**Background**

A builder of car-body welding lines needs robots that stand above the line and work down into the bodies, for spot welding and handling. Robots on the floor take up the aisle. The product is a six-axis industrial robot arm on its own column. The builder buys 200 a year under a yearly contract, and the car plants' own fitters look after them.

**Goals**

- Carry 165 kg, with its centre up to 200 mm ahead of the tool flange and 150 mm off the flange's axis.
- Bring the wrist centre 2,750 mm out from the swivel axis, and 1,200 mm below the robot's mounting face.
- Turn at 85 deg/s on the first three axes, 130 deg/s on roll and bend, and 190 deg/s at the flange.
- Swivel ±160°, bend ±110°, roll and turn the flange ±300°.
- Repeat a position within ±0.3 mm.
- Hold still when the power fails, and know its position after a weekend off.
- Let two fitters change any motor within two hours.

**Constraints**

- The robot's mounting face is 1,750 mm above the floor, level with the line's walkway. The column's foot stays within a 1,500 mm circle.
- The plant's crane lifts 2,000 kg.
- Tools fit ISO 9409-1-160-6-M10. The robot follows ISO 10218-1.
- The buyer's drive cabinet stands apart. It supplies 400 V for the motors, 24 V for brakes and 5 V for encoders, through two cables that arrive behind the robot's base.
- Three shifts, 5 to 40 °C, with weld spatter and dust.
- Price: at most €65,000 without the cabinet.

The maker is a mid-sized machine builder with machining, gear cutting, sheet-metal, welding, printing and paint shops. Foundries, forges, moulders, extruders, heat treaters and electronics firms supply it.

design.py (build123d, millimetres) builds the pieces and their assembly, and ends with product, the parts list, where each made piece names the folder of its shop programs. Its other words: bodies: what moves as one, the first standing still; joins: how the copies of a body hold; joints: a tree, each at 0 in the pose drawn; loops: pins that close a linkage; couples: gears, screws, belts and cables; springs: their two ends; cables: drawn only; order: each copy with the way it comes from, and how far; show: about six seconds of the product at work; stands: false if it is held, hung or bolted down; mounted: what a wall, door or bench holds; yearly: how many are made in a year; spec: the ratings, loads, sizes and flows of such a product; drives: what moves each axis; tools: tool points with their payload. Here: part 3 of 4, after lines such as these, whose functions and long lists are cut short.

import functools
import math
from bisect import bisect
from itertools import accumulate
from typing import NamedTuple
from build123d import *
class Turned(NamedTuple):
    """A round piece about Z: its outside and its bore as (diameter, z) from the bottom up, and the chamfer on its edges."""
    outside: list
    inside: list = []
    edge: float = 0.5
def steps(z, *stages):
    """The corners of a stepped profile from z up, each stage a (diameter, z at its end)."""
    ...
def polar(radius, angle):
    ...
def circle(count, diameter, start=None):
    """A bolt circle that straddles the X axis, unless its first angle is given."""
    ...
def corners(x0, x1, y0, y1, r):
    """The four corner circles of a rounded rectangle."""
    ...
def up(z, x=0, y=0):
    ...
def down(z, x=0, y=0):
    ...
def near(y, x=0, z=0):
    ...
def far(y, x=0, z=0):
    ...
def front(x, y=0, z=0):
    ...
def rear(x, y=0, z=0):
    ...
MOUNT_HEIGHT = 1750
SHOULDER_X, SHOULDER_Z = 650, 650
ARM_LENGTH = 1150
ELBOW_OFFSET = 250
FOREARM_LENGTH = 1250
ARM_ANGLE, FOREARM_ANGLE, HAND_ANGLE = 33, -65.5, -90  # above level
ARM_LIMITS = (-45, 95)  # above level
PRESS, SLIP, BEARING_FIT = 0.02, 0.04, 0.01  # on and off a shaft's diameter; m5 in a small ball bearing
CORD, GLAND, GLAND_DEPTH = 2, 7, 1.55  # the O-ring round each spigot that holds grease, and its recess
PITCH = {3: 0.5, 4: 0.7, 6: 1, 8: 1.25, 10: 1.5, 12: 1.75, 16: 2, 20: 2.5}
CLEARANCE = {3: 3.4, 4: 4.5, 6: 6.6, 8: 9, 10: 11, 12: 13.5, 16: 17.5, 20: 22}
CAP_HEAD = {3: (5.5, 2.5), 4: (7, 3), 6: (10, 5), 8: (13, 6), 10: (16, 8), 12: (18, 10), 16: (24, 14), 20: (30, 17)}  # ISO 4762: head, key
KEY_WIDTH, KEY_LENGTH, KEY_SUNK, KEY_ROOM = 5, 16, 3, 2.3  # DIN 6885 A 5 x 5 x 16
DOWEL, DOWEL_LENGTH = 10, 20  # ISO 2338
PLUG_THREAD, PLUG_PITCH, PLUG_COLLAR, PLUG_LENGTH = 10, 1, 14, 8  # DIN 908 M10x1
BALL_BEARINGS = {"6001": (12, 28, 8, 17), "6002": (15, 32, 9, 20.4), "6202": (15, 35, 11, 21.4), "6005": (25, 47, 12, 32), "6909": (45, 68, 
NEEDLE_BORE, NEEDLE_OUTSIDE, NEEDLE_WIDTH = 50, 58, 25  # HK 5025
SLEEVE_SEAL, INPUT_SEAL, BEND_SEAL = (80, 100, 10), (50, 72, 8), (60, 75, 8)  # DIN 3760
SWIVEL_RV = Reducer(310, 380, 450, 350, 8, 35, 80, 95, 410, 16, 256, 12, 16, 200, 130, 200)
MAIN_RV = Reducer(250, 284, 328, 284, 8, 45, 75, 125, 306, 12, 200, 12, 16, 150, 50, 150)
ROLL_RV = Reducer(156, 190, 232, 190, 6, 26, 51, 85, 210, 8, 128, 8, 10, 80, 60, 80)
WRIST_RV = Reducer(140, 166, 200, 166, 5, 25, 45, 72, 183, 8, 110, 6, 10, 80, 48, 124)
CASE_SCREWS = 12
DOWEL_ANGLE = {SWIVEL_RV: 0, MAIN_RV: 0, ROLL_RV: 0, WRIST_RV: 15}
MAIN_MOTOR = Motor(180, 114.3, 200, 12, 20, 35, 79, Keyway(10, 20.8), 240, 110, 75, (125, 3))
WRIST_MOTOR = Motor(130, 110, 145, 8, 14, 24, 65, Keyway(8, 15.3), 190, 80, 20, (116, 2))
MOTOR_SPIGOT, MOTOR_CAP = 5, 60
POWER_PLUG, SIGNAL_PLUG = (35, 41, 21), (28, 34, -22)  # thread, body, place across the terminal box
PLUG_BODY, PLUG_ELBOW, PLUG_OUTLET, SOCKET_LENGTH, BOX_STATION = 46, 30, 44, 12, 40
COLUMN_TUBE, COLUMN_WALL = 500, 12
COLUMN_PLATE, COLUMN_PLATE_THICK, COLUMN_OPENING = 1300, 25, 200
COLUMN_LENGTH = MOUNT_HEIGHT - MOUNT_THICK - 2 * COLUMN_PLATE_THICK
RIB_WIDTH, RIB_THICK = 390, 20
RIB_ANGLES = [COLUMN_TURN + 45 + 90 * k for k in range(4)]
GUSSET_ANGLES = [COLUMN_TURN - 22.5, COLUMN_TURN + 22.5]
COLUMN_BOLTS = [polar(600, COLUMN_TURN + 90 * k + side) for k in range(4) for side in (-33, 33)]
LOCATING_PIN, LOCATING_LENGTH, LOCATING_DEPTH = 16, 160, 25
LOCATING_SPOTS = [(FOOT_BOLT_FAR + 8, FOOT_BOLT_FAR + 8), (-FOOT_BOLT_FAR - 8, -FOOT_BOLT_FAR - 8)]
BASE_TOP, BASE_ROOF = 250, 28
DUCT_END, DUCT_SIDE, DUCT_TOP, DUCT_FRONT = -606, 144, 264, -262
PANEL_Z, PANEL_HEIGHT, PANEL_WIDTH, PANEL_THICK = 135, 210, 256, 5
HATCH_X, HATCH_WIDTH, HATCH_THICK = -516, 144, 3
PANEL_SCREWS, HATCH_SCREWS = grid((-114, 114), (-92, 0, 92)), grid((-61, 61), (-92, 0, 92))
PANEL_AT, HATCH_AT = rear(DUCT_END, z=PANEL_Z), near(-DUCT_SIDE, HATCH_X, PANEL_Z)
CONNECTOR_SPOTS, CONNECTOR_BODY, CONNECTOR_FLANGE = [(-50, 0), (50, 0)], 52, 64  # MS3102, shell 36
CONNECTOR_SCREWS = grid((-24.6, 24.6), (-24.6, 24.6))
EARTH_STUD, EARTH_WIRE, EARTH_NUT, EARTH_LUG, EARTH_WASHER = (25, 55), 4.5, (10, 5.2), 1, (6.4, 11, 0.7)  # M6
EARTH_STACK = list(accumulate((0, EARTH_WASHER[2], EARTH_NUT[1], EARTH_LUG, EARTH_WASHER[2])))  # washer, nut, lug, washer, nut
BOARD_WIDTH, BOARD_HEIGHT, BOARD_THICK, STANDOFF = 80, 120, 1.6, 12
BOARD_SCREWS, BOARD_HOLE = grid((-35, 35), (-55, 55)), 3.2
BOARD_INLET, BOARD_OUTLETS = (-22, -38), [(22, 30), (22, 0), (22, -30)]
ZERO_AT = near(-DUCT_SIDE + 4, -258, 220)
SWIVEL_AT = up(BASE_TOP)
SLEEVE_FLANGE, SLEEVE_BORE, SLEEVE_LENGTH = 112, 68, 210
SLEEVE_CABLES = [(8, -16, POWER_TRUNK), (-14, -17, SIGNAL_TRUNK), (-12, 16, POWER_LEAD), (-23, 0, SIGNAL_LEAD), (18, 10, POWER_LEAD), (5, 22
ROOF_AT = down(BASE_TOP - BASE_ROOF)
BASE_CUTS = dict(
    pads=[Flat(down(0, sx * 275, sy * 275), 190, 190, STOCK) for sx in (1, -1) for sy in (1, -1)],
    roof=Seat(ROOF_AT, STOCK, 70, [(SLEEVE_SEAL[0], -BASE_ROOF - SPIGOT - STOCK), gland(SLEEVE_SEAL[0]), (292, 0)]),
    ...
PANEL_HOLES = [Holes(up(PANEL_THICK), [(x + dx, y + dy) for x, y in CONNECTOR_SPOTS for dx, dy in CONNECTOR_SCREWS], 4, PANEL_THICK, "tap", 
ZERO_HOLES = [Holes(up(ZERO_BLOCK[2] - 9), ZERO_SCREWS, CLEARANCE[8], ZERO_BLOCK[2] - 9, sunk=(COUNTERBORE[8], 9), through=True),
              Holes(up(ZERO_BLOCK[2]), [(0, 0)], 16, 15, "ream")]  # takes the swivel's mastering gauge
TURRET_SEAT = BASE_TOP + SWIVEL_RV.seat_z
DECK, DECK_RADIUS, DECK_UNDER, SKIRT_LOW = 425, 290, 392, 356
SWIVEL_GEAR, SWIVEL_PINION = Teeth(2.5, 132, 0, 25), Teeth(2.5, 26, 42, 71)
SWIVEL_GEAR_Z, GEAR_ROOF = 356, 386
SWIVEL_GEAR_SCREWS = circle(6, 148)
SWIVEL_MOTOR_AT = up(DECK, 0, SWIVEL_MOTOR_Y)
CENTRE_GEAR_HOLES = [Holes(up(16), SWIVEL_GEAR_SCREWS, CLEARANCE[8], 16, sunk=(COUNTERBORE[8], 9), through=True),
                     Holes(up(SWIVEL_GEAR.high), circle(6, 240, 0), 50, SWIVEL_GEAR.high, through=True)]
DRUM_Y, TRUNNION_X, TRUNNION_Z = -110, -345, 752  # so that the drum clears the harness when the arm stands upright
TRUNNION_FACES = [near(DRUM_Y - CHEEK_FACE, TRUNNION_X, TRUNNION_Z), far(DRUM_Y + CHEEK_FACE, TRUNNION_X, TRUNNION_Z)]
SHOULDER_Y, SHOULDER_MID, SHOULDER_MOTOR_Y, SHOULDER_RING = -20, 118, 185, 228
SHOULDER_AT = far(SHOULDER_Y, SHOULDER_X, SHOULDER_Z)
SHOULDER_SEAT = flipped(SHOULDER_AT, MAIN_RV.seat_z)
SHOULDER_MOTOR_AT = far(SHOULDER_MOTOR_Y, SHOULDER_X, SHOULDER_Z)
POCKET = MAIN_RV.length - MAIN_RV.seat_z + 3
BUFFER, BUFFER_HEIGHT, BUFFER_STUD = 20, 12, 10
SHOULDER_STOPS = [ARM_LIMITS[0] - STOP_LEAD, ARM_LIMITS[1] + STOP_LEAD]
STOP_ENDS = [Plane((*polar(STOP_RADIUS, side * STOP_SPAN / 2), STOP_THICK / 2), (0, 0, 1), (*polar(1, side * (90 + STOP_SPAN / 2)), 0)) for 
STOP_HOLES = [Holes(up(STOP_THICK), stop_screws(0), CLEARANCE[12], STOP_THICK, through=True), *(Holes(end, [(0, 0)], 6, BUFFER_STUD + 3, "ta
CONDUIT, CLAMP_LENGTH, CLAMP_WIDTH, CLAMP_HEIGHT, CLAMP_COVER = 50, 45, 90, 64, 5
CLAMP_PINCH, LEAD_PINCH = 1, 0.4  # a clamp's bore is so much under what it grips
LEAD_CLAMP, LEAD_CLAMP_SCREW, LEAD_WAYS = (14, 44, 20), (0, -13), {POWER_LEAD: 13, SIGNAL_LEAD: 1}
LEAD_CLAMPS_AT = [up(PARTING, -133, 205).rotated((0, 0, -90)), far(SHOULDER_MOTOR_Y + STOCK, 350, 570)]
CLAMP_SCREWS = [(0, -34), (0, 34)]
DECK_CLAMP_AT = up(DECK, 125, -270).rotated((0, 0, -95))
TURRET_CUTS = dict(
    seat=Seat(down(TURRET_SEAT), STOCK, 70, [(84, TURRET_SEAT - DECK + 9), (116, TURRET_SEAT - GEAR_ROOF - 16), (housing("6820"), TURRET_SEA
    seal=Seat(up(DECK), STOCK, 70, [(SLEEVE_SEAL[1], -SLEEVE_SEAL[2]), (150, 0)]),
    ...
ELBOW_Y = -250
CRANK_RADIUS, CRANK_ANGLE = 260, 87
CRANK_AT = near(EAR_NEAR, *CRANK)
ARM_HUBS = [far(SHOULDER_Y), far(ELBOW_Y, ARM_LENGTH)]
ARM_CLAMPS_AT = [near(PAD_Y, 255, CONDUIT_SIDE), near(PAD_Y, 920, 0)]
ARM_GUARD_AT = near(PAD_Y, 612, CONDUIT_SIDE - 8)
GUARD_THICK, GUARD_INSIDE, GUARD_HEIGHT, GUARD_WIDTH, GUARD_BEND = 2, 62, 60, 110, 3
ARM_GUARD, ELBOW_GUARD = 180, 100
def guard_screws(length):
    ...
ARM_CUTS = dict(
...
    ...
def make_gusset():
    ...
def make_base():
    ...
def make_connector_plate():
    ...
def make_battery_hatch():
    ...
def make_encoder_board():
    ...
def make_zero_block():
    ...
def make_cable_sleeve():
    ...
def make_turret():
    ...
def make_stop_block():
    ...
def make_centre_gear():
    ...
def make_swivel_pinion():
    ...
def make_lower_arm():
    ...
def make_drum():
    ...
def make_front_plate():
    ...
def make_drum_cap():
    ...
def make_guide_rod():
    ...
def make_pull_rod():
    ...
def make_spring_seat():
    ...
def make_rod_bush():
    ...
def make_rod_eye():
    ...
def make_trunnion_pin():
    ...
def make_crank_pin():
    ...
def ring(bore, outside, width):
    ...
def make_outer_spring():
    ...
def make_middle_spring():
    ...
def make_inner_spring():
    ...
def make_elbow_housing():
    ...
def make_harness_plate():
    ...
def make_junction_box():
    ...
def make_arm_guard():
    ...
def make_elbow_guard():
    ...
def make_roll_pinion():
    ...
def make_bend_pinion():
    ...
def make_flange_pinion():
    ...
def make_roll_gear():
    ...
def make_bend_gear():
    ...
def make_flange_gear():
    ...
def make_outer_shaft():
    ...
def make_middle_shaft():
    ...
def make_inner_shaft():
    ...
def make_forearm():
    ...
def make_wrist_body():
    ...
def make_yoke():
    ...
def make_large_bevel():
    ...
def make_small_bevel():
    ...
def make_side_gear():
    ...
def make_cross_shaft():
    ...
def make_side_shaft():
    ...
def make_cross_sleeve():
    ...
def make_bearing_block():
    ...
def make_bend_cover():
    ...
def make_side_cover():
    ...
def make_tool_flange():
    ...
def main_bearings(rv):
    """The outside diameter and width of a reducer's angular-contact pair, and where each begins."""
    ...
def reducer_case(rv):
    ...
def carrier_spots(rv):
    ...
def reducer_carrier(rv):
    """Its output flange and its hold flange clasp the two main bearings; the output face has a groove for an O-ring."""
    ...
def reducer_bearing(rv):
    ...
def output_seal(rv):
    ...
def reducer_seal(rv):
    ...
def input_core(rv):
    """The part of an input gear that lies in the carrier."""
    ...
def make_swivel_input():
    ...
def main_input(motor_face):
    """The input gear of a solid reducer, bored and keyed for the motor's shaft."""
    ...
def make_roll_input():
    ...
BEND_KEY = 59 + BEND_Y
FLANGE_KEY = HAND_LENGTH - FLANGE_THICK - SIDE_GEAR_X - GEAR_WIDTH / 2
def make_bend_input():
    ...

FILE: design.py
def make_flange_input():
    rv = WRIST_RV
    with BuildPart() as gear:
        revolve(half_section(Turned(steps(10, *input_core(rv), (rv.bore - 0.1, rv.length), (24, FLANGE_KEY - GEAR_WIDTH / 2), (JOURNAL, FLANGE_KEY + 10.5)))), Axis.Z)
        cut_key_seats(INNER_SHAFT[2], [FLANGE_KEY])
    return gear.part


# ------------------------------------------------------------------ bought motors

def socket_place(motor, plug):
    """The foot of a socket on the terminal box."""
    return front(motor.square / 2 - 2 + motor.box, plug[2], BOX_STATION - motor.length)


def motor_stator(motor):
    flats, (ring_bore, cord) = motor.square - 4, motor.ring
    end = -motor.length - MOTOR_CAP
    with BuildPart() as stator:
        with BuildSketch():
            Rectangle(motor.square, motor.square)
            Circle(motor.circle / 2 + 1.3 * motor.screw, mode=Mode.INTERSECT)
            with Locations(*circle(4, motor.circle)):
                Circle(CLEARANCE[motor.screw] / 2, mode=Mode.SUBTRACT)
        extrude(amount=-motor.flange)
        with BuildSketch(Plane.XY.offset(-motor.flange)) as frame:
            RegularPolygon(flats / 2, 8, major_radius=False, rotation=22.5)
            fillet(frame.vertices(), 8)
        extrude(amount=motor.flange - motor.length)
        add(pad(down(-motor.length), [(0, 0, motor.cap / 2)], MOTOR_CAP, 8))
        add(pad(front(flats / 2 - 22, 0, BOX_STATION - motor.length), corners(-44, 44, -36, 36, 6), motor.box + 22, 4, draft=0.01))
        add([rod(socket_place(motor, plug), plug[0] / 2, -2, SOCKET_LENGTH) for plug in (POWER_PLUG, SIGNAL_PLUG)])
        add(rod(Plane.XY, (motor.spigot - SLIP) / 2, 0, MOTOR_SPIGOT))
        add(rod(Plane.XY, ring_bore / 2 + 1.3 * cord, -0.77 * cord, 0) - rod(Plane.XY, ring_bore / 2 - 0.1, -cord, 0), mode=Mode.SUBTRACT)
        inside = steps(end + 5, (motor.cap - 14, -motor.length + 4), (flats - 24, -motor.length + 50), (motor.shaft + 5.1, -motor.length + 62), (flats * 0.55 + 1.5, -motor.flange - 8), (motor.shaft + 5.1, MOTOR_SPIGOT))
        revolve(half_section(Turned(inside, edge=0.2)), Axis.Z, mode=Mode.SUBTRACT)
    return stator.part


def motor_rotor(motor):
    shape = steps(-motor.length - 26, (10, -motor.length + 6), (motor.shaft - 4, -motor.length + 38), (motor.square - 50, -motor.length + 43), (motor.shaft + 5, -motor.length + 62.05),
                  ((motor.square - 4) * 0.55, -motor.flange - 8.05), (motor.shaft + 5, 8), (motor.shaft + PRESS, motor.shaft_length))
    with BuildPart() as rotor:
        revolve(half_section(Turned(shape)), Axis.Z)
        extrude(front(motor.shaft / 2 - 3, 0, 10 + motor.shaft_length * 0.4) * key_outline(motor.key.width - SLIP, motor.shaft_length * 0.7), motor.key.reach - motor.shaft / 2 + 2.7, (1, 0, 0))
    return rotor.part


@functools.cache
def motor_brake(motor):
    """Magnet body, armature and counter plate round the rotor's friction disc, as one"""
    z = -motor.length
    return turned(Turned(steps(z + 4, (motor.square - 28, z + 50)), steps(z + 4, (motor.shaft + 2, z + 37.8), (motor.square - 46, z + 43.2), (motor.shaft + 12, z + 50))))


@functools.cache
def motor_encoder(motor):
    z = -motor.length
    return turned(Turned(steps(z - 36, (motor.cap - 14, z + 4)), steps(z - 36, (0, z - 27), (10.2, z + 4))))


@functools.cache
def cable_plug(plug):
    thread, outside, _ = plug
    with BuildPart() as angled:
        revolve(half_section(Turned(steps(0, (outside, 15), (outside - 5, PLUG_BODY)), steps(0, (thread, SOCKET_LENGTH), (0, PLUG_BODY)), 1.5)), Axis.Z)
        add(pad(far(0, z=PLUG_ELBOW), [(0, 0, outside / 2 - 8)], PLUG_OUTLET, 2))
    return angled.part


# ------------------------------------------------------------------ standard parts

@functools.cache
def cap_screw(d, length):
    head, key = CAP_HEAD[d]
    with BuildPart() as screw:
        add(spun([(0, -length), (0.45 * d, -length), (d / 2, 0.05 * d - length), (d / 2, 0), (head / 2, 0), (head / 2, 0.9 * d), (head / 2 - 0.1 * d, d), (0, d)]))
        with BuildSketch(Plane.XY.offset(d)):
            RegularPolygon(key / 2, 6, major_radius=False)
        extrude(amount=-0.55 * d, mode=Mode.SUBTRACT)
    return screw.part


@functools.cache
def dowel(d, length):
    return turned(Turned(steps(0, (d, length)), edge=0.1 * d))


@functools.cache
def inner_ring(name):
    """With the track of the balls."""
    bore, outside, width, shoulder = BALL_BEARINGS[name]
    return turned(Turned(steps(0, (shoulder, width / 4), (outside + bore - shoulder, 3 * width / 4), (shoulder, width)), steps(0, (bore, width)), 0.2))


@functools.cache
def outer_ring(name):
    """With both shields."""
    bore, outside, width, shoulder = BALL_BEARINGS[name]
    land = outside + bore - shoulder + 0.06
    inside = steps(0, (land, 0.4), (shoulder + 0.1, width / 4 - 0.03), (land, 3 * width / 4 + 0.03), (shoulder + 0.1, width - 0.4), (land, width))
    return turned(Turned(steps(0, (outside, width)), inside, 0.2))


@functools.cache
def lip_seal(size):
    shaft, outside, width = size
    with BuildPart() as seal:
        with BuildSketch(Plane.XZ):
            Polygon((shaft / 2 + 2, 0), (outside / 2, 0), (outside / 2, width), (outside / 2 - 1.5, width), (outside / 2 - 1.5, 1.5), (shaft / 2 + 3, 1.5),
                    (shaft / 2 + 2.5, width - 1), (shaft / 2 + 1, width - 1), (shaft / 2, width - 2.5), align=None)
        revolve(axis=Axis.Z)
    return seal.part


@functools.cache
def o_ring(bore, cord=CORD):
    with BuildPart() as part:
        Torus((bore + cord) / 2, cord / 2)
    return part.part


def make_key():
    with BuildPart() as key:
        with BuildSketch():
            SlotOverall(KEY_LENGTH, KEY_WIDTH)
        extrude(amount=KEY_WIDTH)
        chamfer(key.faces().sort_by(Axis.Z)[0].edges() + key.faces().sort_by(Axis.Z)[-1].edges(), 0.3)
    return key.part


def make_screw_plug():
    with BuildPart() as plug:
        revolve(half_section(Turned(steps(-PLUG_LENGTH, (PLUG_THREAD, 0), (PLUG_COLLAR, 3)))), Axis.Z)
        with BuildSketch(Plane.XY.offset(3)):
            RegularPolygon(2.5, 6, major_radius=False)
        extrude(amount=-5, mode=Mode.SUBTRACT)
    return plug.part


def make_end_cap():
    return turned(Turned(steps(-END_CAP[1], (END_CAP[0], 0)), steps(-END_CAP[1], (END_CAP[0] - 5, -2), (0, 0))))


def make_earth_nut():
    with BuildPart() as nut:  # ISO 4032 M6
        with BuildSketch():
            RegularPolygon(EARTH_NUT[0] / 2, 6, major_radius=False)
            Circle(6 / 2, mode=Mode.SUBTRACT)
        extrude(amount=EARTH_NUT[1])
    return nut.part


def make_earth_lug():
    with BuildPart() as lug:
        with BuildSketch():
            add(Face(hull([(0, 0, 6), (-12, 0, 3)])))
            Circle(6.4 / 2, mode=Mode.SUBTRACT)
        extrude(amount=EARTH_LUG)
        add(rod(rear(0, 0, 3.4), 3.2, 9, 19))
    return lug.part


def make_buffer():
    return turned(Turned(steps(-BUFFER_STUD, (6, 0), (BUFFER, BUFFER_HEIGHT))))


def make_clamp_half():
    with BuildPart() as half:
        Box(CLAMP_LENGTH, CLAMP_WIDTH, CLAMP_HEIGHT / 2, align=ON_FLOOR)
        fillet(half.edges().filter_by(Axis.Z), 12)
        add(rod(front(0, 0, CLAMP_HEIGHT / 2), (CONDUIT - CLAMP_PINCH) / 2, -CLAMP_LENGTH, CLAMP_LENGTH), mode=Mode.SUBTRACT)
        with Locations(*CLAMP_SCREWS):
            Cylinder(CLEARANCE[8] / 2, CLAMP_HEIGHT, align=ON_FLOOR, mode=Mode.SUBTRACT)
    return half.part


def make_clamp_cover():
    with BuildPart() as cover:
        with BuildSketch():
            RectangleRounded(CLAMP_LENGTH, CLAMP_WIDTH, 12)
            with Locations(*CLAMP_SCREWS):
                Circle(CLEARANCE[8] / 2, mode=Mode.SUBTRACT)
        extrude(amount=CLAMP_COVER)
    return cover.part


def make_lead_clamp():
    length, _, height = LEAD_CLAMP
    with BuildPart() as clamp:
        Box(*LEAD_CLAMP, align=ON_FLOOR)
        add([rod(front(0, y, height / 2), (d - LEAD_PINCH) / 2, -length, length) for d, y in LEAD_WAYS.items()], mode=Mode.SUBTRACT)
        with Locations(LEAD_CLAMP_SCREW):
            Cylinder(CLEARANCE[6] / 2, height, align=ON_FLOOR, mode=Mode.SUBTRACT)
    return clamp.part


def make_lead_grommet():
    with BuildPart() as grommet:
        revolve(half_section(Turned(steps(-BARREL_WALL, (LEAD_HOLE + 1, 0), (LEAD_HOLE + 7, 3)))), Axis.Z)
        add([rod(up(0, x), d / 2, -BARREL_WALL, 3) for d, x in LEAD_OFFSETS.items()], mode=Mode.SUBTRACT)
    return grommet.part


def make_box_sleeve():
    return turned(Turned(steps(0, (LIMITER, JUNCTION_SEAT), (11.5, JUNCTION_SEAT + 1)), steps(0, (6.4, JUNCTION_SEAT + 1)), 0.2))


def make_grommet():
    return turned(Turned(steps(-BARREL_WALL, (CABLE_PORT + 1.4, 0), (CABLE_PORT + 10, 3)), steps(-BARREL_WALL, (CABLE_PORT - 4, 3))))


def make_cable_grip():
    """A slit rubber insert that holds the harness at the foot of the sleeve"""
    with BuildPart() as grip:
        revolve(half_section(Turned(steps(-4, (SLEEVE_BORE + 8, 0), (SLEEVE_BORE + 1.6, 26)), edge=1)), Axis.Z)
        add([rod(up(0, x, y), d / 2, -5, 27) for x, y, d in SLEEVE_CABLES], mode=Mode.SUBTRACT)
    return grip.part


def make_base_connector():
    with BuildPart() as connector:
        with BuildSketch():
            RectangleRounded(CONNECTOR_FLANGE, CONNECTOR_FLANGE, 6)
            with Locations(*CONNECTOR_SCREWS):
                Circle(CLEARANCE[4] / 2, mode=Mode.SUBTRACT)
        extrude(amount=4)
        add(rod(Plane.XY, CONNECTOR_BODY / 2, -18, 24))
        add([rod(Plane.XY, CONNECTOR_BODY / 2 - 3, 10, 24) - brick(20, 30, -2, 2, 0, 30)], mode=Mode.SUBTRACT)  # keyed mouth
    return connector.part


def make_standoff():
    with BuildPart() as standoff:
        with BuildSketch():
            RegularPolygon(5.5 / 2, 6, major_radius=False)
            Circle(3 / 2, mode=Mode.SUBTRACT)
        extrude(amount=STANDOFF)
    return standoff.part


# ------------------------------------------------------------------ where the links and joints lie in the pose

def on(frame, plane):
    return frame * plane.location


def spot(frame, *point):
    return list((frame * Pos(*point)).position)


def way(frame, *direction):
    return list((frame * Pos(*direction)).position - frame.position)


def heads(frame, holes, lift=0):
    """A place at each hole, so far above its face."""
    return [on(frame, holes.at) * Pos(x, y, lift) for x, y in holes.spots]


def meshed(driver, driven, toward, turn=0):
    """The angle of a gear whose mate, turned by 'turn', sees it in the direction 'toward'."""
    return toward + 180 - (180 - driver.count * (toward - turn)) / driven.count


OVER = Rot(180, 0, 0)
ELBOW_BEND, HAND_BEND = ARM_ANGLE - FOREARM_ANGLE, FOREARM_ANGLE - HAND_ANGLE
GROUND = Pos(0, 0, MOUNT_HEIGHT)
ARM = GROUND * Pos(SHOULDER_X, 0, SHOULDER_Z) * Rot(0, -ARM_ANGLE, 0)
ELBOW = ARM * Pos(ARM_LENGTH, 0, 0) * Rot(0, ELBOW_BEND, 0)
FOREARM = on(ELBOW, front(0, 0, ELBOW_OFFSET))
GEAR_CASE = FOREARM * Pos(0, 0, MOTOR_FACE)
WRIST = ELBOW * Pos(FOREARM_LENGTH, 0, ELBOW_OFFSET)
HAND = WRIST * Rot(0, HAND_BEND, 0)
DRUM = GROUND * Pos(TRUNNION_X, DRUM_Y, TRUNNION_Z) * Rot(0, -DRUM_TILT, 0)
PULL = on(DRUM, front(EYE_DISTANCE))
FRONT_PLATE, REAR_CAP = on(DRUM, front(DRUM_FRONT)), on(DRUM, rear(DRUM_REAR))
PANEL, HATCH, HARNESS = on(GROUND, PANEL_AT), on(GROUND, HATCH_AT), on(ELBOW, near(ELBOW_FACE))
BOARD = HATCH * Pos(0, 0, -STANDOFF) * OVER
ELBOW_GUARD_ON, JUNCTION = (HARNESS * Pos(*at, HARNESS_THICK) for at in (ELBOW_GUARD_AT, JUNCTION_AT))
CLAMPS = [on(GROUND, DECK_CLAMP_AT), *(on(ARM, at) for at in ARM_CLAMPS_AT)]
HEAD_PLATE_Z = COLUMN_PLATE_THICK + COLUMN_LENGTH

# Each reducer's case and carrier
SWIVEL = on(GROUND, SWIVEL_AT)
MAIN_CASES, MAIN_CARRIERS = [on(GROUND, SHOULDER_AT), on(ELBOW, ELBOW_AT)], [on(ARM, at) for at in ARM_HUBS]
ROLL = on(WRIST, ROLL_AT)
WRIST_CASES, WRIST_CARRIERS = [on(HAND, BEND_AT), on(HAND, FLANGE_AT)], [on(WRIST, BEND_AT), on(HAND, FLANGE_AT)]
TOOL = WRIST_CARRIERS[1] * OVER

# Each motor's stator and rotor
WRIST_AXES = ("roll", "bend", "flange")

MAIN_STATORS = [on(GROUND, SWIVEL_MOTOR_AT) * Rot(0, 0, 90) * OVER, on(GROUND, SHOULDER_MOTOR_AT) * Rot(0, 0, 180) * OVER, on(ELBOW, ELBOW_MOTOR_AT) * Rot(0, 0, ELBOW_MOTOR_TURN) * OVER]
MAIN_ROTORS = [on(GROUND, SWIVEL_MOTOR_AT) * Rot(0, 0, meshed(SWIVEL_GEAR, SWIVEL_PINION, 90)) * OVER, on(GROUND, SHOULDER_MOTOR_AT) * OVER, on(ELBOW, ELBOW_MOTOR_AT) * OVER]
WRIST_STATORS = [GEAR_CASE * Pos(*polar(GEAR_CENTRES, MOTOR_ANGLES[axis])) * Rot(0, 0, 90 if axis == "roll" else 0) for axis in WRIST_AXES]
WRIST_ROTORS = [GEAR_CASE * Pos(*polar(GEAR_CENTRES, MOTOR_ANGLES[axis])) * Rot(0, 0, meshed(WRIST_GEAR, WRIST_PINION, MOTOR_ANGLES[axis])) for axis in WRIST_AXES]
PLUGS = {plug: [on(at, socket_place(MAIN_MOTOR, plug)) for at in MAIN_STATORS] + [on(at, socket_place(WRIST_MOTOR, plug)) * Rot(0, 0, 180) for at in WRIST_STATORS] for plug in (POWER_PLUG, SIGNAL_PLUG)}

# The wrist's gear train
HALF_PITCH = 180 / SMALL_BEVEL.count
SIDE_TURN = 2 * HALF_PITCH - HAND_BEND
FLANGE_TURN = meshed(SIDE_GEAR, SIDE_GEAR, 180, SIDE_TURN)
APEX = on(WRIST, front(0))
BEND_INPUT = WRIST_CARRIERS[0] * Rot(0, 0, 180)
CROSS = on(WRIST, far(0)) * Rot(0, 0, HALF_PITCH)
SIDE = on(HAND, front(0, SIDE_Y)) * Rot(0, 0, SIDE_TURN)
FLANGE_INPUT = WRIST_CASES[1] * Rot(0, 0, -FLANGE_TURN)
BLOCK = on(HAND, far(BLOCK_FLOOR, BLOCK_X))
BEND_COVER_ON, SIDE_COVER_ON = on(HAND, near(YOKE_NEAR)), on(HAND, far(YOKE_FAR))
KEY_PLACES = [frame * Pos(d / 2 - KEY_SUNK, 0, z) * Rot(0, 90, 0) for frame, d, stations in [
    *((GEAR_CASE, SHAFTS[axis][0][2], SHAFTS[axis][4]) for axis in WRIST_AXES), (BEND_INPUT, MIDDLE_SHAFT[2], [BEND_KEY]),
    (CROSS, INNER_SHAFT[2], CROSS_KEYS), (SIDE, INNER_SHAFT[2], SIDE_KEYS), (FLANGE_INPUT, INNER_SHAFT[2], [FLANGE_KEY])] for z in stations]
BEARING_PLACES = {
    "6820": [GROUND * Pos(0, 0, GEAR_ROOF)],
    "6001": [GEAR_CASE * Pos(0, 0, GEAR_PLANES["flange"])],
    "6005": [GEAR_CASE * Pos(0, 0, GEAR_PLANES["bend"])],
    "6812": [FOREARM * Pos(0, 0, CASE_FACE), on(WRIST, far(SUPPORT_Y))],
    "6909": [APEX * Pos(0, 0, -z - BALL_BEARINGS["6909"][2]) for z in BEVEL_BEARINGS],
    "6202": [APEX * Pos(0, 0, -INNER_BEARING - BALL_BEARINGS["6202"][2])],
    "6002": [*(CROSS * Pos(0, 0, z) for z in CROSS_BEARINGS), *(SIDE * Pos(0, 0, z) for z in SIDE_BEARINGS)]}
# Each grease chamber has two ports: one to fill, one to let out
PORTS = [*((GROUND, holes) for holes in TURRET_CUTS["swivel_port"]), (GROUND, TURRET_CUTS["shoulder_port"]), *((ARM, holes) for holes in ARM_CUTS["ports"]), (ELBOW, ELBOW_CUTS["elbow_port"]), (ELBOW, ELBOW_CUTS["case_port"]),
         (FOREARM, FOREARM_CUTS["port"]), (BEND_COVER_ON, BEND_COVER_HOLES[1]), (SIDE_COVER_ON, SIDE_COVER_HOLES[0])]
# The spigot that each O-ring goes round, and the faces that it lies in
GLANDS = {
    "Swivel case ring": (SWIVEL_RV.body, [on(GROUND, down(TURRET_SEAT))]),
    "Swivel carrier ring": (SWIVEL_RV.sealed, [SWIVEL * OVER]),
    "Sleeve ring": (SLEEVE_SEAL[0], [on(GROUND, ROOF_AT)]),
    "Main case ring": (MAIN_RV.body, [on(GROUND, SHOULDER_SEAT), on(ELBOW, ELBOW_SEAT)]),
    "Main carrier ring": (MAIN_RV.sealed, [frame * OVER for frame in MAIN_CARRIERS]),
    "Forearm ring": (CASE_PILOT, [on(ELBOW, CASE_AT)]),
    "Roll case ring": (ROLL_RV.body, [on(FOREARM, up(COLLAR_FACE))]),
    "Roll carrier ring": (ROLL_RV.sealed, [ROLL * OVER]),
    "Wrist case ring": (WRIST_RV.body, [on(HAND, near(BEND_SEAT)), on(HAND, front(HAND_FACE))]),
    "Wrist carrier ring": (WRIST_RV.sealed, [frame * OVER for frame in WRIST_CARRIERS]),
    "Cover ring": (COVER_PILOT, [BEND_COVER_ON])}
STOPS = [*(on(GROUND, SHOULDER_SEAT) * Rot(0, 0, angle) for angle in SHOULDER_STOPS), on(ELBOW, ELBOW_SEAT) * Rot(0, 0, ELBOW_STOP)]
BUFFERS = [on(STOPS[k], STOP_ENDS[end]) for k, end in ((0, 0), (1, 1), (2, 0), (2, 1))]
LEAD_CLAMPS = [on(GROUND, at) for at in LEAD_CLAMPS_AT]
EARTH = PANEL * Pos(*EARTH_STUD) * OVER


def laid_in(name):
    spigot, faces = GLANDS[name]
    return [face * Pos(0, 0, -GLAND_DEPTH / 2) * o_ring(spigot + CORD) for face in faces]


def case_screws(frames, rv, from_output=True):
    face = down(rv.flange_z) if from_output else up(rv.seat_z)
    return [on(frame, face) * Pos(x, y) for frame in frames for x, y in circle(CASE_SCREWS, rv.case_circle)]


def bearing_places(frames, rv):
    return [frame * Pos(0, 0, z) for frame in frames for z in main_bearings(rv)[2]]


def motor_screws(frames, motor):
    return [on(frame, down(-motor.flange)) * Pos(x, y) for frame in frames for x, y in circle(4, motor.circle)]


def dowel_place(frame, rv):
    return frame * Pos(*polar(rv.out_circle / 2, DOWEL_ANGLE[rv]), -DOWEL_LENGTH / 2)


if __name__ == "__main__":
    column_plate, column_rib, gusset = make_column_plate(), make_column_rib(), make_gusset()
    main_case, main_carrier, wrist_case, wrist_carrier = reducer_case(MAIN_RV), reducer_carrier(MAIN_RV), reducer_case(WRIST_RV), reducer_carrier(WRIST_RV)
    main_stator, main_rotor, wrist_stator, wrist_rotor = motor_stator(MAIN_MOTOR), motor_rotor(MAIN_MOTOR), motor_stator(WRIST_MOTOR), motor_rotor(WRIST_MOTOR)
    large_bevel, small_bevel, side_gear, key = make_large_bevel(), make_small_bevel(), make_side_gear(), make_key()
    trunnion_pin, needle_bearing = make_trunnion_pin(), ring(NEEDLE_BORE, NEEDLE_OUTSIDE, NEEDLE_WIDTH)
    clamp_half, clamp_cover, screw_plug, connector, standoff = make_clamp_half(), make_clamp_cover(), make_screw_plug(), make_base_connector(), make_standoff()
    stop_block, buffer, box_sleeve, grommet, lead_clamp, earth_nut = make_stop_block(), make_buffer(), make_box_sleeve(), make_grommet(), make_lead_clamp(), make_earth_nut()
    assembly = Compound(children=[
        *[Pos(0, 0, z) * column_plate for z in (0, HEAD_PLATE_Z)],  # Column plate
        Pos(0, 0, COLUMN_PLATE_THICK) * make_column_tube(),  # Column tube-1
        *[Rot(0, 0, a) * Pos(COLUMN_TUBE / 2, RIB_THICK / 2, COLUMN_PLATE_THICK) * Rot(90, 0, 0) * column_rib for a in RIB_ANGLES],  # Column rib
        *[Rot(0, 0, a) * Pos(COLUMN_TUBE / 2, RIB_THICK / 2, HEAD_PLATE_Z) * Rot(90, 0, 0) * gusset for a in GUSSET_ANGLES],  # Gusset
        GROUND * make_mounting_plate(),  # Mounting plate-1
        *[Pos(x, y, HEAD_PLATE_Z) * OVER * cap_screw(20, 50) for x, y in COLUMN_BOLTS],  # Column bolt

        GROUND * make_base(),  # Base-1
        *[place * cap_screw(20, 65) for place in heads(GROUND, BASE_CUTS["foot_bolts"])],  # Base bolt
        *[GROUND * Pos(x, y, -LOCATING_DEPTH) * dowel(LOCATING_PIN, LOCATING_LENGTH) for x, y in LOCATING_SPOTS],  # Locating pin
        on(GROUND, ZERO_AT) * make_zero_block(),  # Zero block-1
        *[place * cap_screw(8, 25) for place in heads(on(GROUND, ZERO_AT), ZERO_HOLES[0])],  # Zero block screw
        PANEL * make_connector_plate(),  # Connector plate-1
        *[PANEL * Pos(x, y, PANEL_THICK) * cap_screw(6, 16) for x, y in PANEL_SCREWS],  # Connector plate screw
        *[PANEL * Pos(x, y, PANEL_THICK) * connector for x, y in CONNECTOR_SPOTS],  # Base connector
        *[place * cap_screw(4, 10) for place in heads(PANEL, PANEL_HOLES[0], 4)],  # Connector screw
        PANEL * Pos(*EARTH_STUD, PANEL_THICK) * cap_screw(6, 20),  # Earth screw-1
        *[EARTH * Pos(0, 0, z) * ring(*EARTH_WASHER) for z in EARTH_STACK[::3]],  # Earth washer
        *[EARTH * Pos(0, 0, z) * earth_nut for z in EARTH_STACK[1::3]],  # Earth nut
        EARTH * Pos(0, 0, EARTH_STACK[2]) * make_earth_lug(),  # Earth lug-1
        HATCH * make_battery_hatch(),  # Battery hatch-1
        *[HATCH * Pos(x, y, HATCH_THICK) * cap_screw(6, 16) for x, y in HATCH_SCREWS],  # Hatch screw
        *[HATCH * Pos(x, y, -STANDOFF) * standoff for x, y in BOARD_SCREWS],  # Standoff
        *[HATCH * Pos(x, y, HATCH_THICK) * cap_screw(3, 8) for x, y in BOARD_SCREWS],  # Standoff screw
        BOARD * make_encoder_board(),  # Encoder board-1
        *[BOARD * Pos(x, y, BOARD_THICK) * cap_screw(3, 6) for x, y in BOARD_SCREWS],  # Board screw

        SWIVEL * reducer_case(SWIVEL_RV),  # Swivel case-1
        SWIVEL * reducer_carrier(SWIVEL_RV),  # Swivel carrier-1
        *[place * reducer_bearing(SWIVEL_RV) for place in bearing_places([SWIVEL], SWIVEL_RV)],  # Swivel main bearing
        SWIVEL * Pos(0, 0, SWIVEL_RV.nose_z + 1) * reducer_seal(SWIVEL_RV),  # Swivel output seal-1
        SWIVEL * make_swivel_input(),  # Swivel input-1
        *[place * cap_screw(16, 55) for place in heads(GROUND, BASE_CUTS["carrier_screws"])],  # Swivel carrier screw
        *[place * cap_screw(16, 70) for place in case_screws([SWIVEL], SWIVEL_RV)],  # Swivel case screw
        GROUND * Pos(0, 0, SWIVEL_GEAR_Z) * make_centre_gear(),  # Centre gear-1
        *[place * cap_screw(8, 25) for place in heads(GROUND * Pos(0, 0, SWIVEL_GEAR_Z), CENTRE_GEAR_HOLES[0])],  # Centre gear screw
        MAIN_ROTORS[0] * make_swivel_pinion(),  # Swivel pinion-1
        on(GROUND, ROOF_AT) * OVER * make_cable_sleeve(),  # Cable sleeve-1
        *[place * cap_screw(6, 20) for place in heads(GROUND, BASE_CUTS["sleeve_screws"], 8)],  # Sleeve screw
        GROUND * Pos(0, 0, ROOF_AT.origin.Z - 8) * make_cable_grip(),  # Cable grip-1
        GROUND * Pos(0, 0, DECK) * OVER * lip_seal(SLEEVE_SEAL),  # Sleeve seal-1
        GROUND * make_turret(),  # Turret-1

        *[place * main_case for place in MAIN_CASES],  # Main case
        *[place * main_carrier for place in MAIN_CARRIERS],  # Main carrier
        *[place * reducer_bearing(MAIN_RV) for place in bearing_places(MAIN_CASES, MAIN_RV)],  # Main bearing
        *[place * Pos(0, 0, MAIN_RV.nose_z + 1) * reducer_seal(MAIN_RV) for place in MAIN_CASES],  # Main output seal
        MAIN_CASES[0] * main_input(SHOULDER_MOTOR_Y - SHOULDER_Y),  # Shoulder input-1
        MAIN_CASES[1] * main_input(ELBOW_MOTOR_Y - ELBOW_Y),  # Elbow input-1
        *[place * Pos(0, 0, MAIN_RV.seat_z + POCKET + INPUT_SEAL[2]) * OVER * lip_seal(INPUT_SEAL) for place in MAIN_CASES],  # Input seal
        *[place * cap_screw(12, 50) for place in case_screws(MAIN_CASES, MAIN_RV)],  # Main case screw
        *[place * cap_screw(16, 55) for holes in ARM_CUTS["carrier_screws"] for place in heads(ARM, holes)],  # Main carrier screw
        *[place * stop_block for place in STOPS],  # Stop block
        *[place * cap_screw(12, 45) for stop in STOPS for place in heads(stop, STOP_HOLES[0])],  # Stop screw
        *[place * buffer for place in BUFFERS],  # Buffer
        ARM * make_lower_arm(),  # Lower arm-1

        *[place * main_stator for place in MAIN_STATORS],  # Main stator
        *[place * main_rotor for place in MAIN_ROTORS],  # Main rotor
        *[place * motor_brake(MAIN_MOTOR) for place in MAIN_STATORS],  # Main brake
        *[place * motor_encoder(MAIN_MOTOR) for place in MAIN_STATORS],  # Main encoder
        *[place * Pos(0, 0, -0.385 * MAIN_MOTOR.ring[1]) * o_ring(*MAIN_MOTOR.ring) for place in MAIN_STATORS],  # Main O-ring
        *[place * cap_screw(12, 40) for place in motor_screws(MAIN_STATORS, MAIN_MOTOR)],  # Main motor screw
        *[place * wrist_stator for place in WRIST_STATORS],  # Wrist stator
        *[place * wrist_rotor for place in WRIST_ROTORS],  # Wrist rotor
        *[place * motor_brake(WRIST_MOTOR) for place in WRIST_STATORS],  # Wrist brake
        *[place * motor_encoder(WRIST_MOTOR) for place in WRIST_STATORS],  # Wrist encoder
        *[place * Pos(0, 0, -0.385 * WRIST_MOTOR.ring[1]) * o_ring(*WRIST_MOTOR.ring) for place in WRIST_STATORS],  # Wrist O-ring
        *[place * cap_screw(8, 30) for place in motor_screws(WRIST_STATORS, WRIST_MOTOR)],  # Wrist motor screw
        *[place * cable_plug(POWER_PLUG) for place in PLUGS[POWER_PLUG]],  # Power plug
        *[place * cable_plug(SIGNAL_PLUG) for place in PLUGS[SIGNAL_PLUG]],  # Signal plug

        DRUM * make_drum(),  # Drum-1
        FRONT_PLATE * make_front_plate(),  # Front plate-1
        *[place * cap_screw(16, 55) for place in heads(FRONT_PLATE, FRONT_PLATE_CUTS["screws"])],  # Front plate screw
        on(FRONT_PLATE, FRONT_PLATE_CUTS["bore"].at) * make_rod_bush(),  # Rod bush-1
        REAR_CAP * make_drum_cap(),  # Drum cap-1
        *[place * cap_screw(8, 25) for place in heads(REAR_CAP, DRUM_CAP_HOLES[0])],  # Drum cap screw
        REAR_CAP * Pos(0, 0, DRUM_CAP.outside[-1][1]) * OVER * make_guide_rod(),  # Guide rod-1
        PULL * make_pull_rod(),  # Pull rod-1
        PULL * Pos(0, 0, SEAT_FACE) * make_spring_seat(),  # Spring seat-1
        PULL * Pos(0, 0, SEAT_FACE - SEAT_RIM) * ring(*GUIDE_BUSH),  # Guide bush-1
        PULL * Pos(0, 0, SEAT_FACE + SPRING_LEVELS["Outer"]) * make_outer_spring(),  # Outer spring-1
        PULL * Pos(0, 0, SEAT_FACE + SPRING_LEVELS["Middle"]) * make_middle_spring(),  # Middle spring-1
        PULL * Pos(0, 0, SEAT_FACE + SPRING_LEVELS["Inner"]) * make_inner_spring(),  # Inner spring-1
        PULL * make_rod_eye(),  # Rod eye-1
        on(PULL, front(-ROD / 2, 0, EYE_PIN_AT)) * dowel(EYE_PIN, ROD),  # Eye pin-1
        *[on(DRUM, seat.at) * Pos(0, 0, -NEEDLE_WIDTH) * needle_bearing for seat in DRUM_CUTS["trunnions"]],  # Needle bearing
        *[on(PULL, at) * needle_bearing for at in (rear(-1), front(1))],  # Needle bearing
        *[on(GROUND, at) * trunnion_pin for at in TRUNNION_FACES],  # Trunnion pin
        *[place * cap_screw(8, 25) for at in TRUNNION_FACES for place in heads(on(GROUND, at), TRUNNION_PIN_HOLES[0])],  # Trunnion screw
        on(ARM, CRANK_AT) * make_crank_pin(),  # Crank pin-1
        *[place * cap_screw(8, 25) for place in heads(on(ARM, CRANK_AT), CRANK_PIN_HOLES[0])],  # Crank pin screw

        ELBOW * make_elbow_housing(),  # Elbow housing-1
        GEAR_CASE * Pos(0, 0, MOTOR_WALL - STUB_DEPTH) * dowel(STUB_PIN, STUB_LENGTH),  # Stub pin-1
        WRIST_ROTORS[0] * make_roll_pinion(),  # Roll pinion-1
        WRIST_ROTORS[1] * make_bend_pinion(),  # Bend pinion-1
        WRIST_ROTORS[2] * make_flange_pinion(),  # Flange pinion-1
        GEAR_CASE * make_roll_gear(),  # Roll gear-1
        GEAR_CASE * make_bend_gear(),  # Bend gear-1
        GEAR_CASE * make_flange_gear(),  # Flange gear-1
        GEAR_CASE * make_outer_shaft(),  # Outer shaft-1
        GEAR_CASE * make_middle_shaft(),  # Middle shaft-1
        GEAR_CASE * make_inner_shaft(),  # Inner shaft-1
        FOREARM * make_forearm(),  # Forearm-1
        *[place * cap_screw(10, 40) for place in heads(FOREARM, FOREARM_CUTS["flange_screws"])],  # Forearm screw

        ROLL * reducer_case(ROLL_RV),  # Roll case-1
        ROLL * reducer_carrier(ROLL_RV),  # Roll carrier-1
        *[place * reducer_bearing(ROLL_RV) for place in bearing_places([ROLL], ROLL_RV)],  # Roll main bearing
        ROLL * Pos(0, 0, ROLL_RV.nose_z + 1) * reducer_seal(ROLL_RV),  # Roll output seal-1
        ROLL * make_roll_input(),  # Roll input-1
        *[place * cap_screw(8, 40) for place in case_screws([ROLL], ROLL_RV)],  # Roll case screw
        *[place * cap_screw(10, 30) for place in heads(WRIST, WRIST_BODY_CUTS["roll_screws"])],  # Roll carrier screw
        WRIST * make_wrist_body(),  # Wrist body-1
        on(WRIST, front(BARREL_FRONT)) * make_end_cap(),  # End cap-1
        *[place * large_bevel for place in (APEX, on(WRIST, far(0)) * Rot(0, 0, 180))],  # Large bevel gear
        *[place * small_bevel for place in (APEX, CROSS * OVER, CROSS * Pos(0, 0, SIDE_Y), SIDE * OVER)],  # Small bevel gear
        CROSS * make_cross_shaft(),  # Cross shaft-1
        CROSS * make_cross_sleeve(),  # Cross sleeve-1
        on(WRIST, far(YOKE_INSIDE[1])) * lip_seal(BEND_SEAL),  # Bend seal-1

        HAND * make_yoke(),  # Yoke-1
        *[place * wrist_case for place in WRIST_CASES],  # Wrist case
        *[place * wrist_carrier for place in WRIST_CARRIERS],  # Wrist carrier
        *[place * reducer_bearing(WRIST_RV) for place in bearing_places(WRIST_CASES, WRIST_RV)],  # Wrist main bearing
        *[place * Pos(0, 0, WRIST_RV.nose_z + 1) * reducer_seal(WRIST_RV) for place in WRIST_CASES],  # Wrist output seal
        BEND_INPUT * make_bend_input(),  # Bend input-1
        FLANGE_INPUT * make_flange_input(),  # Flange input-1
        *[place * cap_screw(8, 35) for place in case_screws(WRIST_CASES[:1], WRIST_RV, False) + case_screws(WRIST_CASES[1:], WRIST_RV)],  # Wrist case screw
        *[place * cap_screw(10, 75) for place in heads(WRIST, WRIST_BODY_CUTS["bend_screws"], WRIST_RV.length - 12)],  # Bend carrier screw
        BLOCK * make_bearing_block(),  # Bearing block-1
        *[place * cap_screw(6, 55) for place in heads(BLOCK, BLOCK_CUTS["screws"])],  # Block screw
        SIDE * make_side_shaft(),  # Side shaft-1
        *[place * side_gear for place in (SIDE * Pos(0, 0, SIDE_GEAR_X), on(HAND, front(SIDE_GEAR_X)) * Rot(0, 0, FLANGE_TURN))],  # Side gear
        BEND_COVER_ON * make_bend_cover(),  # Bend cover-1
        *[place * cap_screw(6, 16) for place in heads(BEND_COVER_ON, BEND_COVER_HOLES[0])],  # Bend cover screw
        SIDE_COVER_ON * make_side_cover(),  # Side cover-1
        *[SIDE_COVER_ON * Pos(x, y, SIDE_COVER_THICK) * cap_screw(6, 16) for x, y in SIDE_COVER_SCREWS],  # Side cover screw
        TOOL * make_tool_flange(),  # Tool flange-1
        *[place * cap_screw(10, 25) for place in heads(TOOL, TOOL_FLANGE_HOLES[0])],  # Tool flange screw

        *[place * key for place in KEY_PLACES],  # Key
        *[dowel_place(place, rv) * dowel(DOWEL, DOWEL_LENGTH) for places, rv in (([SWIVEL], SWIVEL_RV), (MAIN_CARRIERS, MAIN_RV), ([ROLL], ROLL_RV), (WRIST_CARRIERS, WRIST_RV)) for place in places],  # Dowel
        *[place * screw_plug for frame, holes in PORTS for place in heads(frame, holes)],  # Grease plug
        *[seal for seal in laid_in("Swivel case ring")],  # Swivel case ring
        *[seal for seal in laid_in("Swivel carrier ring")],  # Swivel carrier ring
        *[seal for seal in laid_in("Sleeve ring")],  # Sleeve ring
        *[seal for seal in laid_in("Main case ring")],  # Main case ring
        *[seal for seal in laid_in("Main carrier ring")],  # Main carrier ring
        *[seal for seal in laid_in("Forearm ring")],  # Forearm ring
        *[seal for seal in laid_in("Roll case ring")],  # Roll case ring
        *[seal for seal in laid_in("Roll carrier ring")],  # Roll carrier ring
        *[seal for seal in laid_in("Wrist case ring")],  # Wrist case ring
        *[seal for seal in laid_in("Wrist carrier ring")],  # Wrist carrier ring
        *[seal for seal in laid_in("Cover ring")],  # Cover ring
        *[place * inner_ring("6820") for place in BEARING_PLACES["6820"]],  # Inner ring 6820
        *[place * outer_ring("6820") for place in BEARING_PLACES["6820"]],  # Outer ring 6820
        *[place * inner_ring("6001") for place in BEARING_PLACES["6001"]],  # Inner ring 6001
        *[place * outer_ring("6001") for place in BEARING_PLACES["6001"]],  # Outer ring 6001
        *[place * inner_ring("6005") for place in BEARING_PLACES["6005"]],  # Inner ring 6005
        *[place * outer_ring("6005") for place in BEARING_PLACES["6005"]],  # Outer ring 6005
        *[place * inner_ring("6812") for place in BEARING_PLACES["6812"]],  # Inner ring 6812
        *[place * outer_ring("6812") for place in BEARING_PLACES["6812"]],  # Outer ring 6812
        *[place * inner_ring("6909") for place in BEARING_PLACES["6909"]],  # Inner ring 6909
        *[place * outer_ring("6909") for place in BEARING_PLACES["6909"]],  # Outer ring 6909
        *[place * inner_ring("6202") for place in BEARING_PLACES["6202"]],  # Inner ring 6202
        *[place * outer_ring("6202") for place in BEARING_PLACES["6202"]],  # Outer ring 6202
        *[place * inner_ring("6002") for place in BEARING_PLACES["6002"]],  # Inner ring 6002
        *[place * outer_ring("6002") for place in BEARING_PLACES["6002"]],  # Outer ring 6002

        *[place * turn * clamp_half for place in CLAMPS for turn in (Pos(), Pos(0, 0, CLAMP_HEIGHT) * OVER)],  # Clamp half
        *[place * Pos(0, 0, CLAMP_HEIGHT) * clamp_cover for place in CLAMPS],  # Clamp cover
        *[place * Pos(x, y, CLAMP_HEIGHT + CLAMP_COVER) * cap_screw(8, 80) for place in CLAMPS for x, y in CLAMP_SCREWS],  # Clamp screw
        *[place * lead_clamp for place in LEAD_CLAMPS],  # Lead clamp
        *[place * Pos(*LEAD_CLAMP_SCREW, LEAD_CLAMP[2]) * cap_screw(6, 30) for place in LEAD_CLAMPS],  # Lead clamp screw
        on(ARM, ARM_GUARD_AT) * make_arm_guard(),  # Arm guard-1
        *[place * cap_screw(6, 16) for place in heads(ARM, ARM_CUTS["guard_screws"], GUARD_THICK)],  # Arm guard screw
        HARNESS * make_harness_plate(),  # Harness plate-1
        *[HARNESS * Pos(x, y, HARNESS_THICK) * cap_screw(8, 25) for x, y in HARNESS_SCREWS],  # Harness plate screw
        ELBOW_GUARD_ON * make_elbow_guard(),  # Elbow guard-1
        *[ELBOW_GUARD_ON * Pos(x, y, GUARD_THICK) * cap_screw(6, 8) for x, y in guard_screws(ELBOW_GUARD)],  # Elbow guard screw
        JUNCTION * make_junction_box(),  # Junction box-1
        *[JUNCTION * Pos(x, y) * box_sleeve for x, y in JUNCTION_SCREWS],  # Box sleeve
        *[JUNCTION * Pos(x, y, JUNCTION_SEAT + 1) * cap_screw(6, 16) for x, y in JUNCTION_SCREWS],  # Junction box screw
        *[ELBOW * Pos(x, y, BARREL_TOP) * grommet for x, y in CABLE_PORTS],  # Grommet
        on(ELBOW, ELBOW_CUTS["leads"].at) * make_lead_grommet(),  # Lead grommet-1
    ])


# ------------------------------------------------------------------ the product

ORANGE, GREEN, DARK = "#ee6a1e paint", "#24403c paint", "#2b2d33 paint"
IRON, ALLOY, MILD, GEAR_STEEL = "ductile iron", "aluminium A356", "mild steel S235", "case-hardening steel 16MnCr5"
MADE = {
    (MILD, GREEN): ["Column plate", "Column tube", "Column rib", "Gusset", "Mounting plate"],
    (IRON, ORANGE): ["Base", "Turret", "Lower arm", "Drum", "Front plate", "Wrist body"],
    (ALLOY, ORANGE): ["Elbow housing", "Forearm", "Yoke"],
    (MILD, ORANGE): ["Connector plate", "Battery hatch", "Side cover", "Harness plate"],
    ("structural steel S355", ORANGE): ["Stop block"],
    (MILD, DARK): ["Arm guard", "Elbow guard"],
    (MILD, "blackened steel"): ["Zero block"],
    (MILD, "steel"): ["Cable sleeve", "Spring seat"],
    ("structural steel S355", "steel"): ["Outer shaft", "Middle shaft"],
    ("structural steel S355", "chrome"): ["Pull rod"],
    (GEAR_STEEL, "steel"): ["Centre gear", "Swivel pinion", "Roll pinion", "Bend pinion", "Flange pinion", "Roll gear", "Bend gear", "Flange gear", "Large bevel gear", "Small bevel gear", "Side gear"],
    (GEAR_STEEL, "blackened steel"): ["Trunnion pin", "Crank pin"],
    ("steel C45", "steel"): ["Inner shaft", "Cross shaft", "Side shaft", "Cross sleeve"],
    ("hardened shaft steel", "steel"): ["Guide rod"],
    ("steel C45", "blackened steel"): ["Rod eye", "Drum cap", "Tool flange"],
    ("spring steel", "steel"): [f"{name} spring" for name in SPRINGS],
    ("phosphor bronze", "bronze"): ["Rod bush"],
    ("aluminium 6061-T6", "aluminium"): ["Bearing block"],
    ("aluminium 6061-T6", ORANGE): ["Bend cover"],
    ("PA12", "#2b2d33 plastic"): ["Junction box"],
    ("FR4", "green"): ["Encoder board"]}
# Class 12.9, set in thread locker, which also seals the holes that break through into grease
SCREWS = {
    "M3x6": ["Board screw"], "M3x8": ["Standoff screw"], "M4x10": ["Connector screw"], "M6x8": ["Elbow guard screw"], "M6x20": ["Sleeve screw", "Earth screw"], "M6x30": ["Lead clamp screw"], "M6x55": ["Block screw"],
    "M6x16": ["Connector plate screw", "Hatch screw", "Bend cover screw", "Side cover screw", "Arm guard screw", "Junction box screw"],
    "M8x25": ["Zero block screw", "Centre gear screw", "Drum cap screw", "Trunnion screw", "Crank pin screw", "Harness plate screw"],
    "M8x30": ["Wrist motor screw"], "M8x35": ["Wrist case screw"], "M8x40": ["Roll case screw"], "M8x80": ["Clamp screw"],
    "M10x25": ["Tool flange screw"], "M10x30": ["Roll carrier screw"], "M10x40": ["Forearm screw"], "M10x75": ["Bend carrier screw"],
    "M12x40": ["Main motor screw"], "M12x45": ["Stop screw"], "M12x50": ["Main case screw"],
    "M16x55": ["Swivel carrier screw", "Main carrier screw", "Front plate screw"], "M16x70": ["Swivel case screw"], "M20x50": ["Column bolt"], "M20x65": ["Base bolt"]}

PAINTED_OVER = ["Swivel case screw", "Main case screw", "Main carrier screw", "Stop screw", "Forearm screw", "Harness plate screw", "Roll case screw", "Roll carrier screw", "Bend cover screw"]


def bought(name, grams, material="steel", finish="steel", threads=()):
    return {"bought": name, "grams": grams, "material": material, "finish": finish, "threads": list(threads)}


def thread(d, pitch, at, length, male=False):
    return {"male": male, "d": d, "pitch": pitch, "from": list(at.origin), "to": list(at.offset(length).origin)}

def reducer_pieces(size, rv, name, case, carrier, bearing, inputs):
    taps = [thread(rv.out_screw, PITCH[rv.out_screw], up(0, x, y), 2 * rv.out_screw) for x, y in carrier_spots(rv)]
    gear_taps = [thread(8, PITCH[8], down(SWIVEL_GEAR_Z - BASE_TOP, x, y), 10) for x, y in SWIVEL_GEAR_SCREWS if rv is SWIVEL_RV]
    return {f"{size} case": bought(name, case, finish=ORANGE), f"{size} carrier": bought(name, carrier, threads=taps),
            "Main bearing" if size == "Main" else f"{size} main bearing": bought(name, bearing),
            f"{size} output seal": seal(output_seal(rv)),
            **{piece: bought(name, grams, threads=gear_taps) for piece, grams in inputs.items()}}


def motor_pieces(size, motor, name, stator, rotor, brake, encoder):
    sockets = [thread(plug[0], 1, socket_place(motor, plug), SOCKET_LENGTH, True) for plug in (POWER_PLUG, SIGNAL_PLUG)]
    return {f"{size} stator": bought(name, stator, finish=DARK, threads=sockets), f"{size} rotor": bought(name, rotor), f"{size} brake": bought(name, brake),
            f"{size} encoder": bought(name, encoder, "aluminium", "black plastic"), f"{size} O-ring": {"bought": "ORING {}x{}".format(*motor.ring)}}


def seal(size):
    return bought("rotary shaft seal {} x {} x {}, type A, nbr".format(*size), round(size[1] * size[2] / 16), "rubber NBR", "black rubber")


def bearing(name, grams):
    """Both rings of a deep-groove ball bearing."""
    return {f"{side} ring {name}": bought("deep-groove ball bearing {}-2Z, {} x {} x {}".format(name, *BALL_BEARINGS[name][:3]), grams / 2) for side in ("Inner", "Outer")}


def copies(name, first, last=None):
    """copies("Pin", 3) is Pin-1 to Pin-3; copies("Pin", 2, 4) is Pin-2 to Pin-4."""
    return [f"{name}-{k}" for k in (range(first, last + 1) if last else range(1, first + 1))]


def nth(name, k, count):
    """The k-th set of so many copies."""
    return copies(name, (k - 1) * count + 1, k * count)


def rings(name, k):
    return [f"Inner ring {name}-{k}", f"Outer ring {name}-{k}"]


def reducer_shell(size, k=1):
    return [f"{size} case-{k}", *nth("Main bearing" if size == "Main" else f"{size} main bearing", k, 2)]


def reducer_unit(size, input_gear, k=1):
    return [*reducer_shell(size, k), f"{size} carrier-{k}", input_gear]


def motor_shell(size, k):
    return [f"{size} {part}-{k}" for part in ("stator", "brake", "encoder")]


def plugs(size, k):
    return [f"{kind} plug-{k + 3 * (size == 'Wrist')}" for kind in ("Power", "Signal")]


def motor_fixed(size, k):
    return [*motor_shell(size, k), f"{size} O-ring-{k}", *nth(f"{size} motor screw", k, 4), *plugs(size, k)]


def put(pieces, frame=None, direction=(0, 0, 1), travel=100):
    """A step of assembly, with the way that the pieces come from in a frame's own axes."""
    step = {"put": [pieces] if isinstance(pieces, str) else pieces}
    return step if frame is None else {**step, "from": way(frame, *direction), "travel": travel}


def singly(pieces, *more):
    return [put(piece, *more) for piece in pieces]


def group(name, *steps):
    return {"group": name, "steps": list(steps)}


BACK, OUT = (0, 0, -1), (0, 0, 1)


def fit_motor(size, k, frame, pinion=None):
    name = f"{size.lower()} motor {k}"
    bench = [put([*motor_shell(size, k), f"{size} rotor-{k}"]), put(f"{size} O-ring-{k}", frame), *([put(pinion, frame)] if pinion else [])]
    return [group(name, *bench), put("@" + name, frame, BACK, 420), put(nth(f"{size} motor screw", k, 4), frame, BACK, 420), put(plugs(size, k), frame, ALONG, 15)]


def fit_key(k):
    return put(f"Key-{k}", KEY_PLACES[k - 1], OUT, 4)


def fit_ring(name, k=1, travel=100):
    return put(f"{name}-{k}", GLANDS[name][1][k - 1], OUT, travel)


def fit_stop(k, *buffers):
    bench = [put(f"Stop block-{k}"), *(put(f"Buffer-{n}", BUFFERS[n - 1], OUT, 15) for n in buffers)]
    return [group(f"stop {k}", *bench), put(f"@stop {k}", STOPS[k - 1]), put(nth("Stop screw", k, 3), STOPS[k - 1])]


def hinge(name, parent, child, frame, axis=OUT, limits=None):
    return {"name": name, "type": "hinge", "on": parent, "moves": child, "at": spot(frame), "axis": way(frame, *axis), **({"range": list(limits)} if limits else {})}


def spindle(name, parent, frame, axis=OUT):
    return hinge(name, parent, name, frame, axis)


def couple(follows, drive, ratio, follower, driver, unit=False):
    return {"follows": follows, "drive": drive, "ratio": ratio, "between": [follower, driver], **({"unit": True} if unit else {})}


def drive(joint, size, k, rated, peak, speed, **more):
    return {"joint": joint, "by": [f"{size} stator-{k}", f"{size} rotor-{k}"], "rated": rated, "peak": peak, "speed": speed, "brake": True, **more}


RAISE, ALONG = (0, -1, 0), (1, 0, 0)
SWIVEL_RATIO, MAIN_RATIO, ROLL_RATIO, WRIST_RATIO = 36, 185, 50, 41  # of the reducers
SPUR_RATIO = WRIST_GEAR.count / WRIST_PINION.count
EYE_TRAVEL = [math.dist((TRUNNION_X - SHOULDER_X, TRUNNION_Z - SHOULDER_Z), polar(CRANK_RADIUS, CRANK_ANGLE + a)) - EYE_DISTANCE for a in range(ARM_LIMITS[0], ARM_LIMITS[1] + 1)]

# ------------------------------------------------------------------ harness

FRAMES = {"base": GROUND, "turret": GROUND, "lower arm": ARM, "forearm": ELBOW}
BEIGE, BLACK = "#cfc5a3 plastic", "black rubber"


def via(body, point, direction, frame=None):
    frame = FRAMES[body] if frame is None else frame
    return [body, spot(frame, *point), way(frame, *direction)]


def cable(d, *through, finish=BLACK):
    return {"d": d, "finish": finish, "through": list(through)}


def into_plug(body, plug, k):
    return via(body, (0, PLUG_OUTLET, PLUG_ELBOW), (0, -1, 0), PLUGS[plug][k])


def up_the_sleeve(start, k):
    """From the box behind the base through the hollow swivel reducer"""
    x, y, _ = SLEEVE_CABLES[k]
    return [*start, via("base", (-100, y, 105 - x), ALONG), via("base", (x, y, 205), OUT), via("turret", (x, y, DECK - 5), OUT)]


def from_connector(y, z):
    return [via("base", (DUCT_END + 13, CONNECTOR_SPOTS[0][0] + y, PANEL_Z + z), ALONG)]


def from_board(k):
    x, y = BOARD_OUTLETS[k]
    return [via("base", (x, y, 10), OUT, BOARD), via("base", (x + 78, y, 112 + y / 2), ALONG, BOARD)]


def in_barrel(k, dx, dy):
    """From the conduit's end round in the elbow's barrel and up through a port"""
    (x, y), (_, port_y) = CABLE_PORTS[0], CABLE_PORTS[k]
    return [via("forearm", (x + dx, y - dy, BARREL_TOP - 20), BACK), via("forearm", (x + dx, (y + port_y) / 2, BARREL_TOP - 24 - (port_y - y) / 2 - dy), (0, 1, 0)),
            via("forearm", (x + dx, port_y + dy, BARREL_TOP - 20), OUT), via("forearm", (x + dx, port_y + dy, BARREL_TOP + 10), OUT)]


def to_elbow_motor(lead):
    (x, y), (port_x, port_z), dx = CABLE_PORTS[0], LEAD_PORT, LEAD_OFFSETS[lead]
    return [via("forearm", (x + 16, y + dx, BARREL_TOP - 20), BACK), via("forearm", (0, y + 20 + dx, -90), ALONG), via("forearm", (port_x + dx, 110, port_z), (0, 1, 0)),
            via("forearm", (port_x + dx, ELBOW_MOTOR_Y + 10, port_z), (0, 1, 0))]


def in_lead_clamp(k, lead, sense):
    return [via("turret", (sense * x, LEAD_WAYS[lead], LEAD_CLAMP[2] / 2), (sense, 0, 0), LEAD_CLAMPS[k]) for x in (-LEAD_CLAMP[0], LEAD_CLAMP[0])]


CONDUIT_MOUTH, INTO_CONDUIT = (128, -212, 457), (0, -1, 0)  # low enough for the drum when the arm stands upright
CLAMP_AXES = [via(body, (x, 0, CLAMP_HEIGHT / 2), ALONG, frame) for body, frame in zip(("turret", "lower arm", "lower arm"), CLAMPS) for x in (-CLAMP_LENGTH / 2, CLAMP_LENGTH / 2)]


def in_conduit(aside):
    """A trunk enters the conduit and is held with it in the deck's clamp; it runs on inside it to the elbow"""
    x, y, z = CONDUIT_MOUTH
    return [via("turret", (x + aside, y, z), INTO_CONDUIT), *(via("turret", (along, aside, CLAMP_HEIGHT / 2), ALONG, CLAMPS[0]) for along in (-CLAMP_LENGTH / 2, CLAMP_LENGTH / 2))]
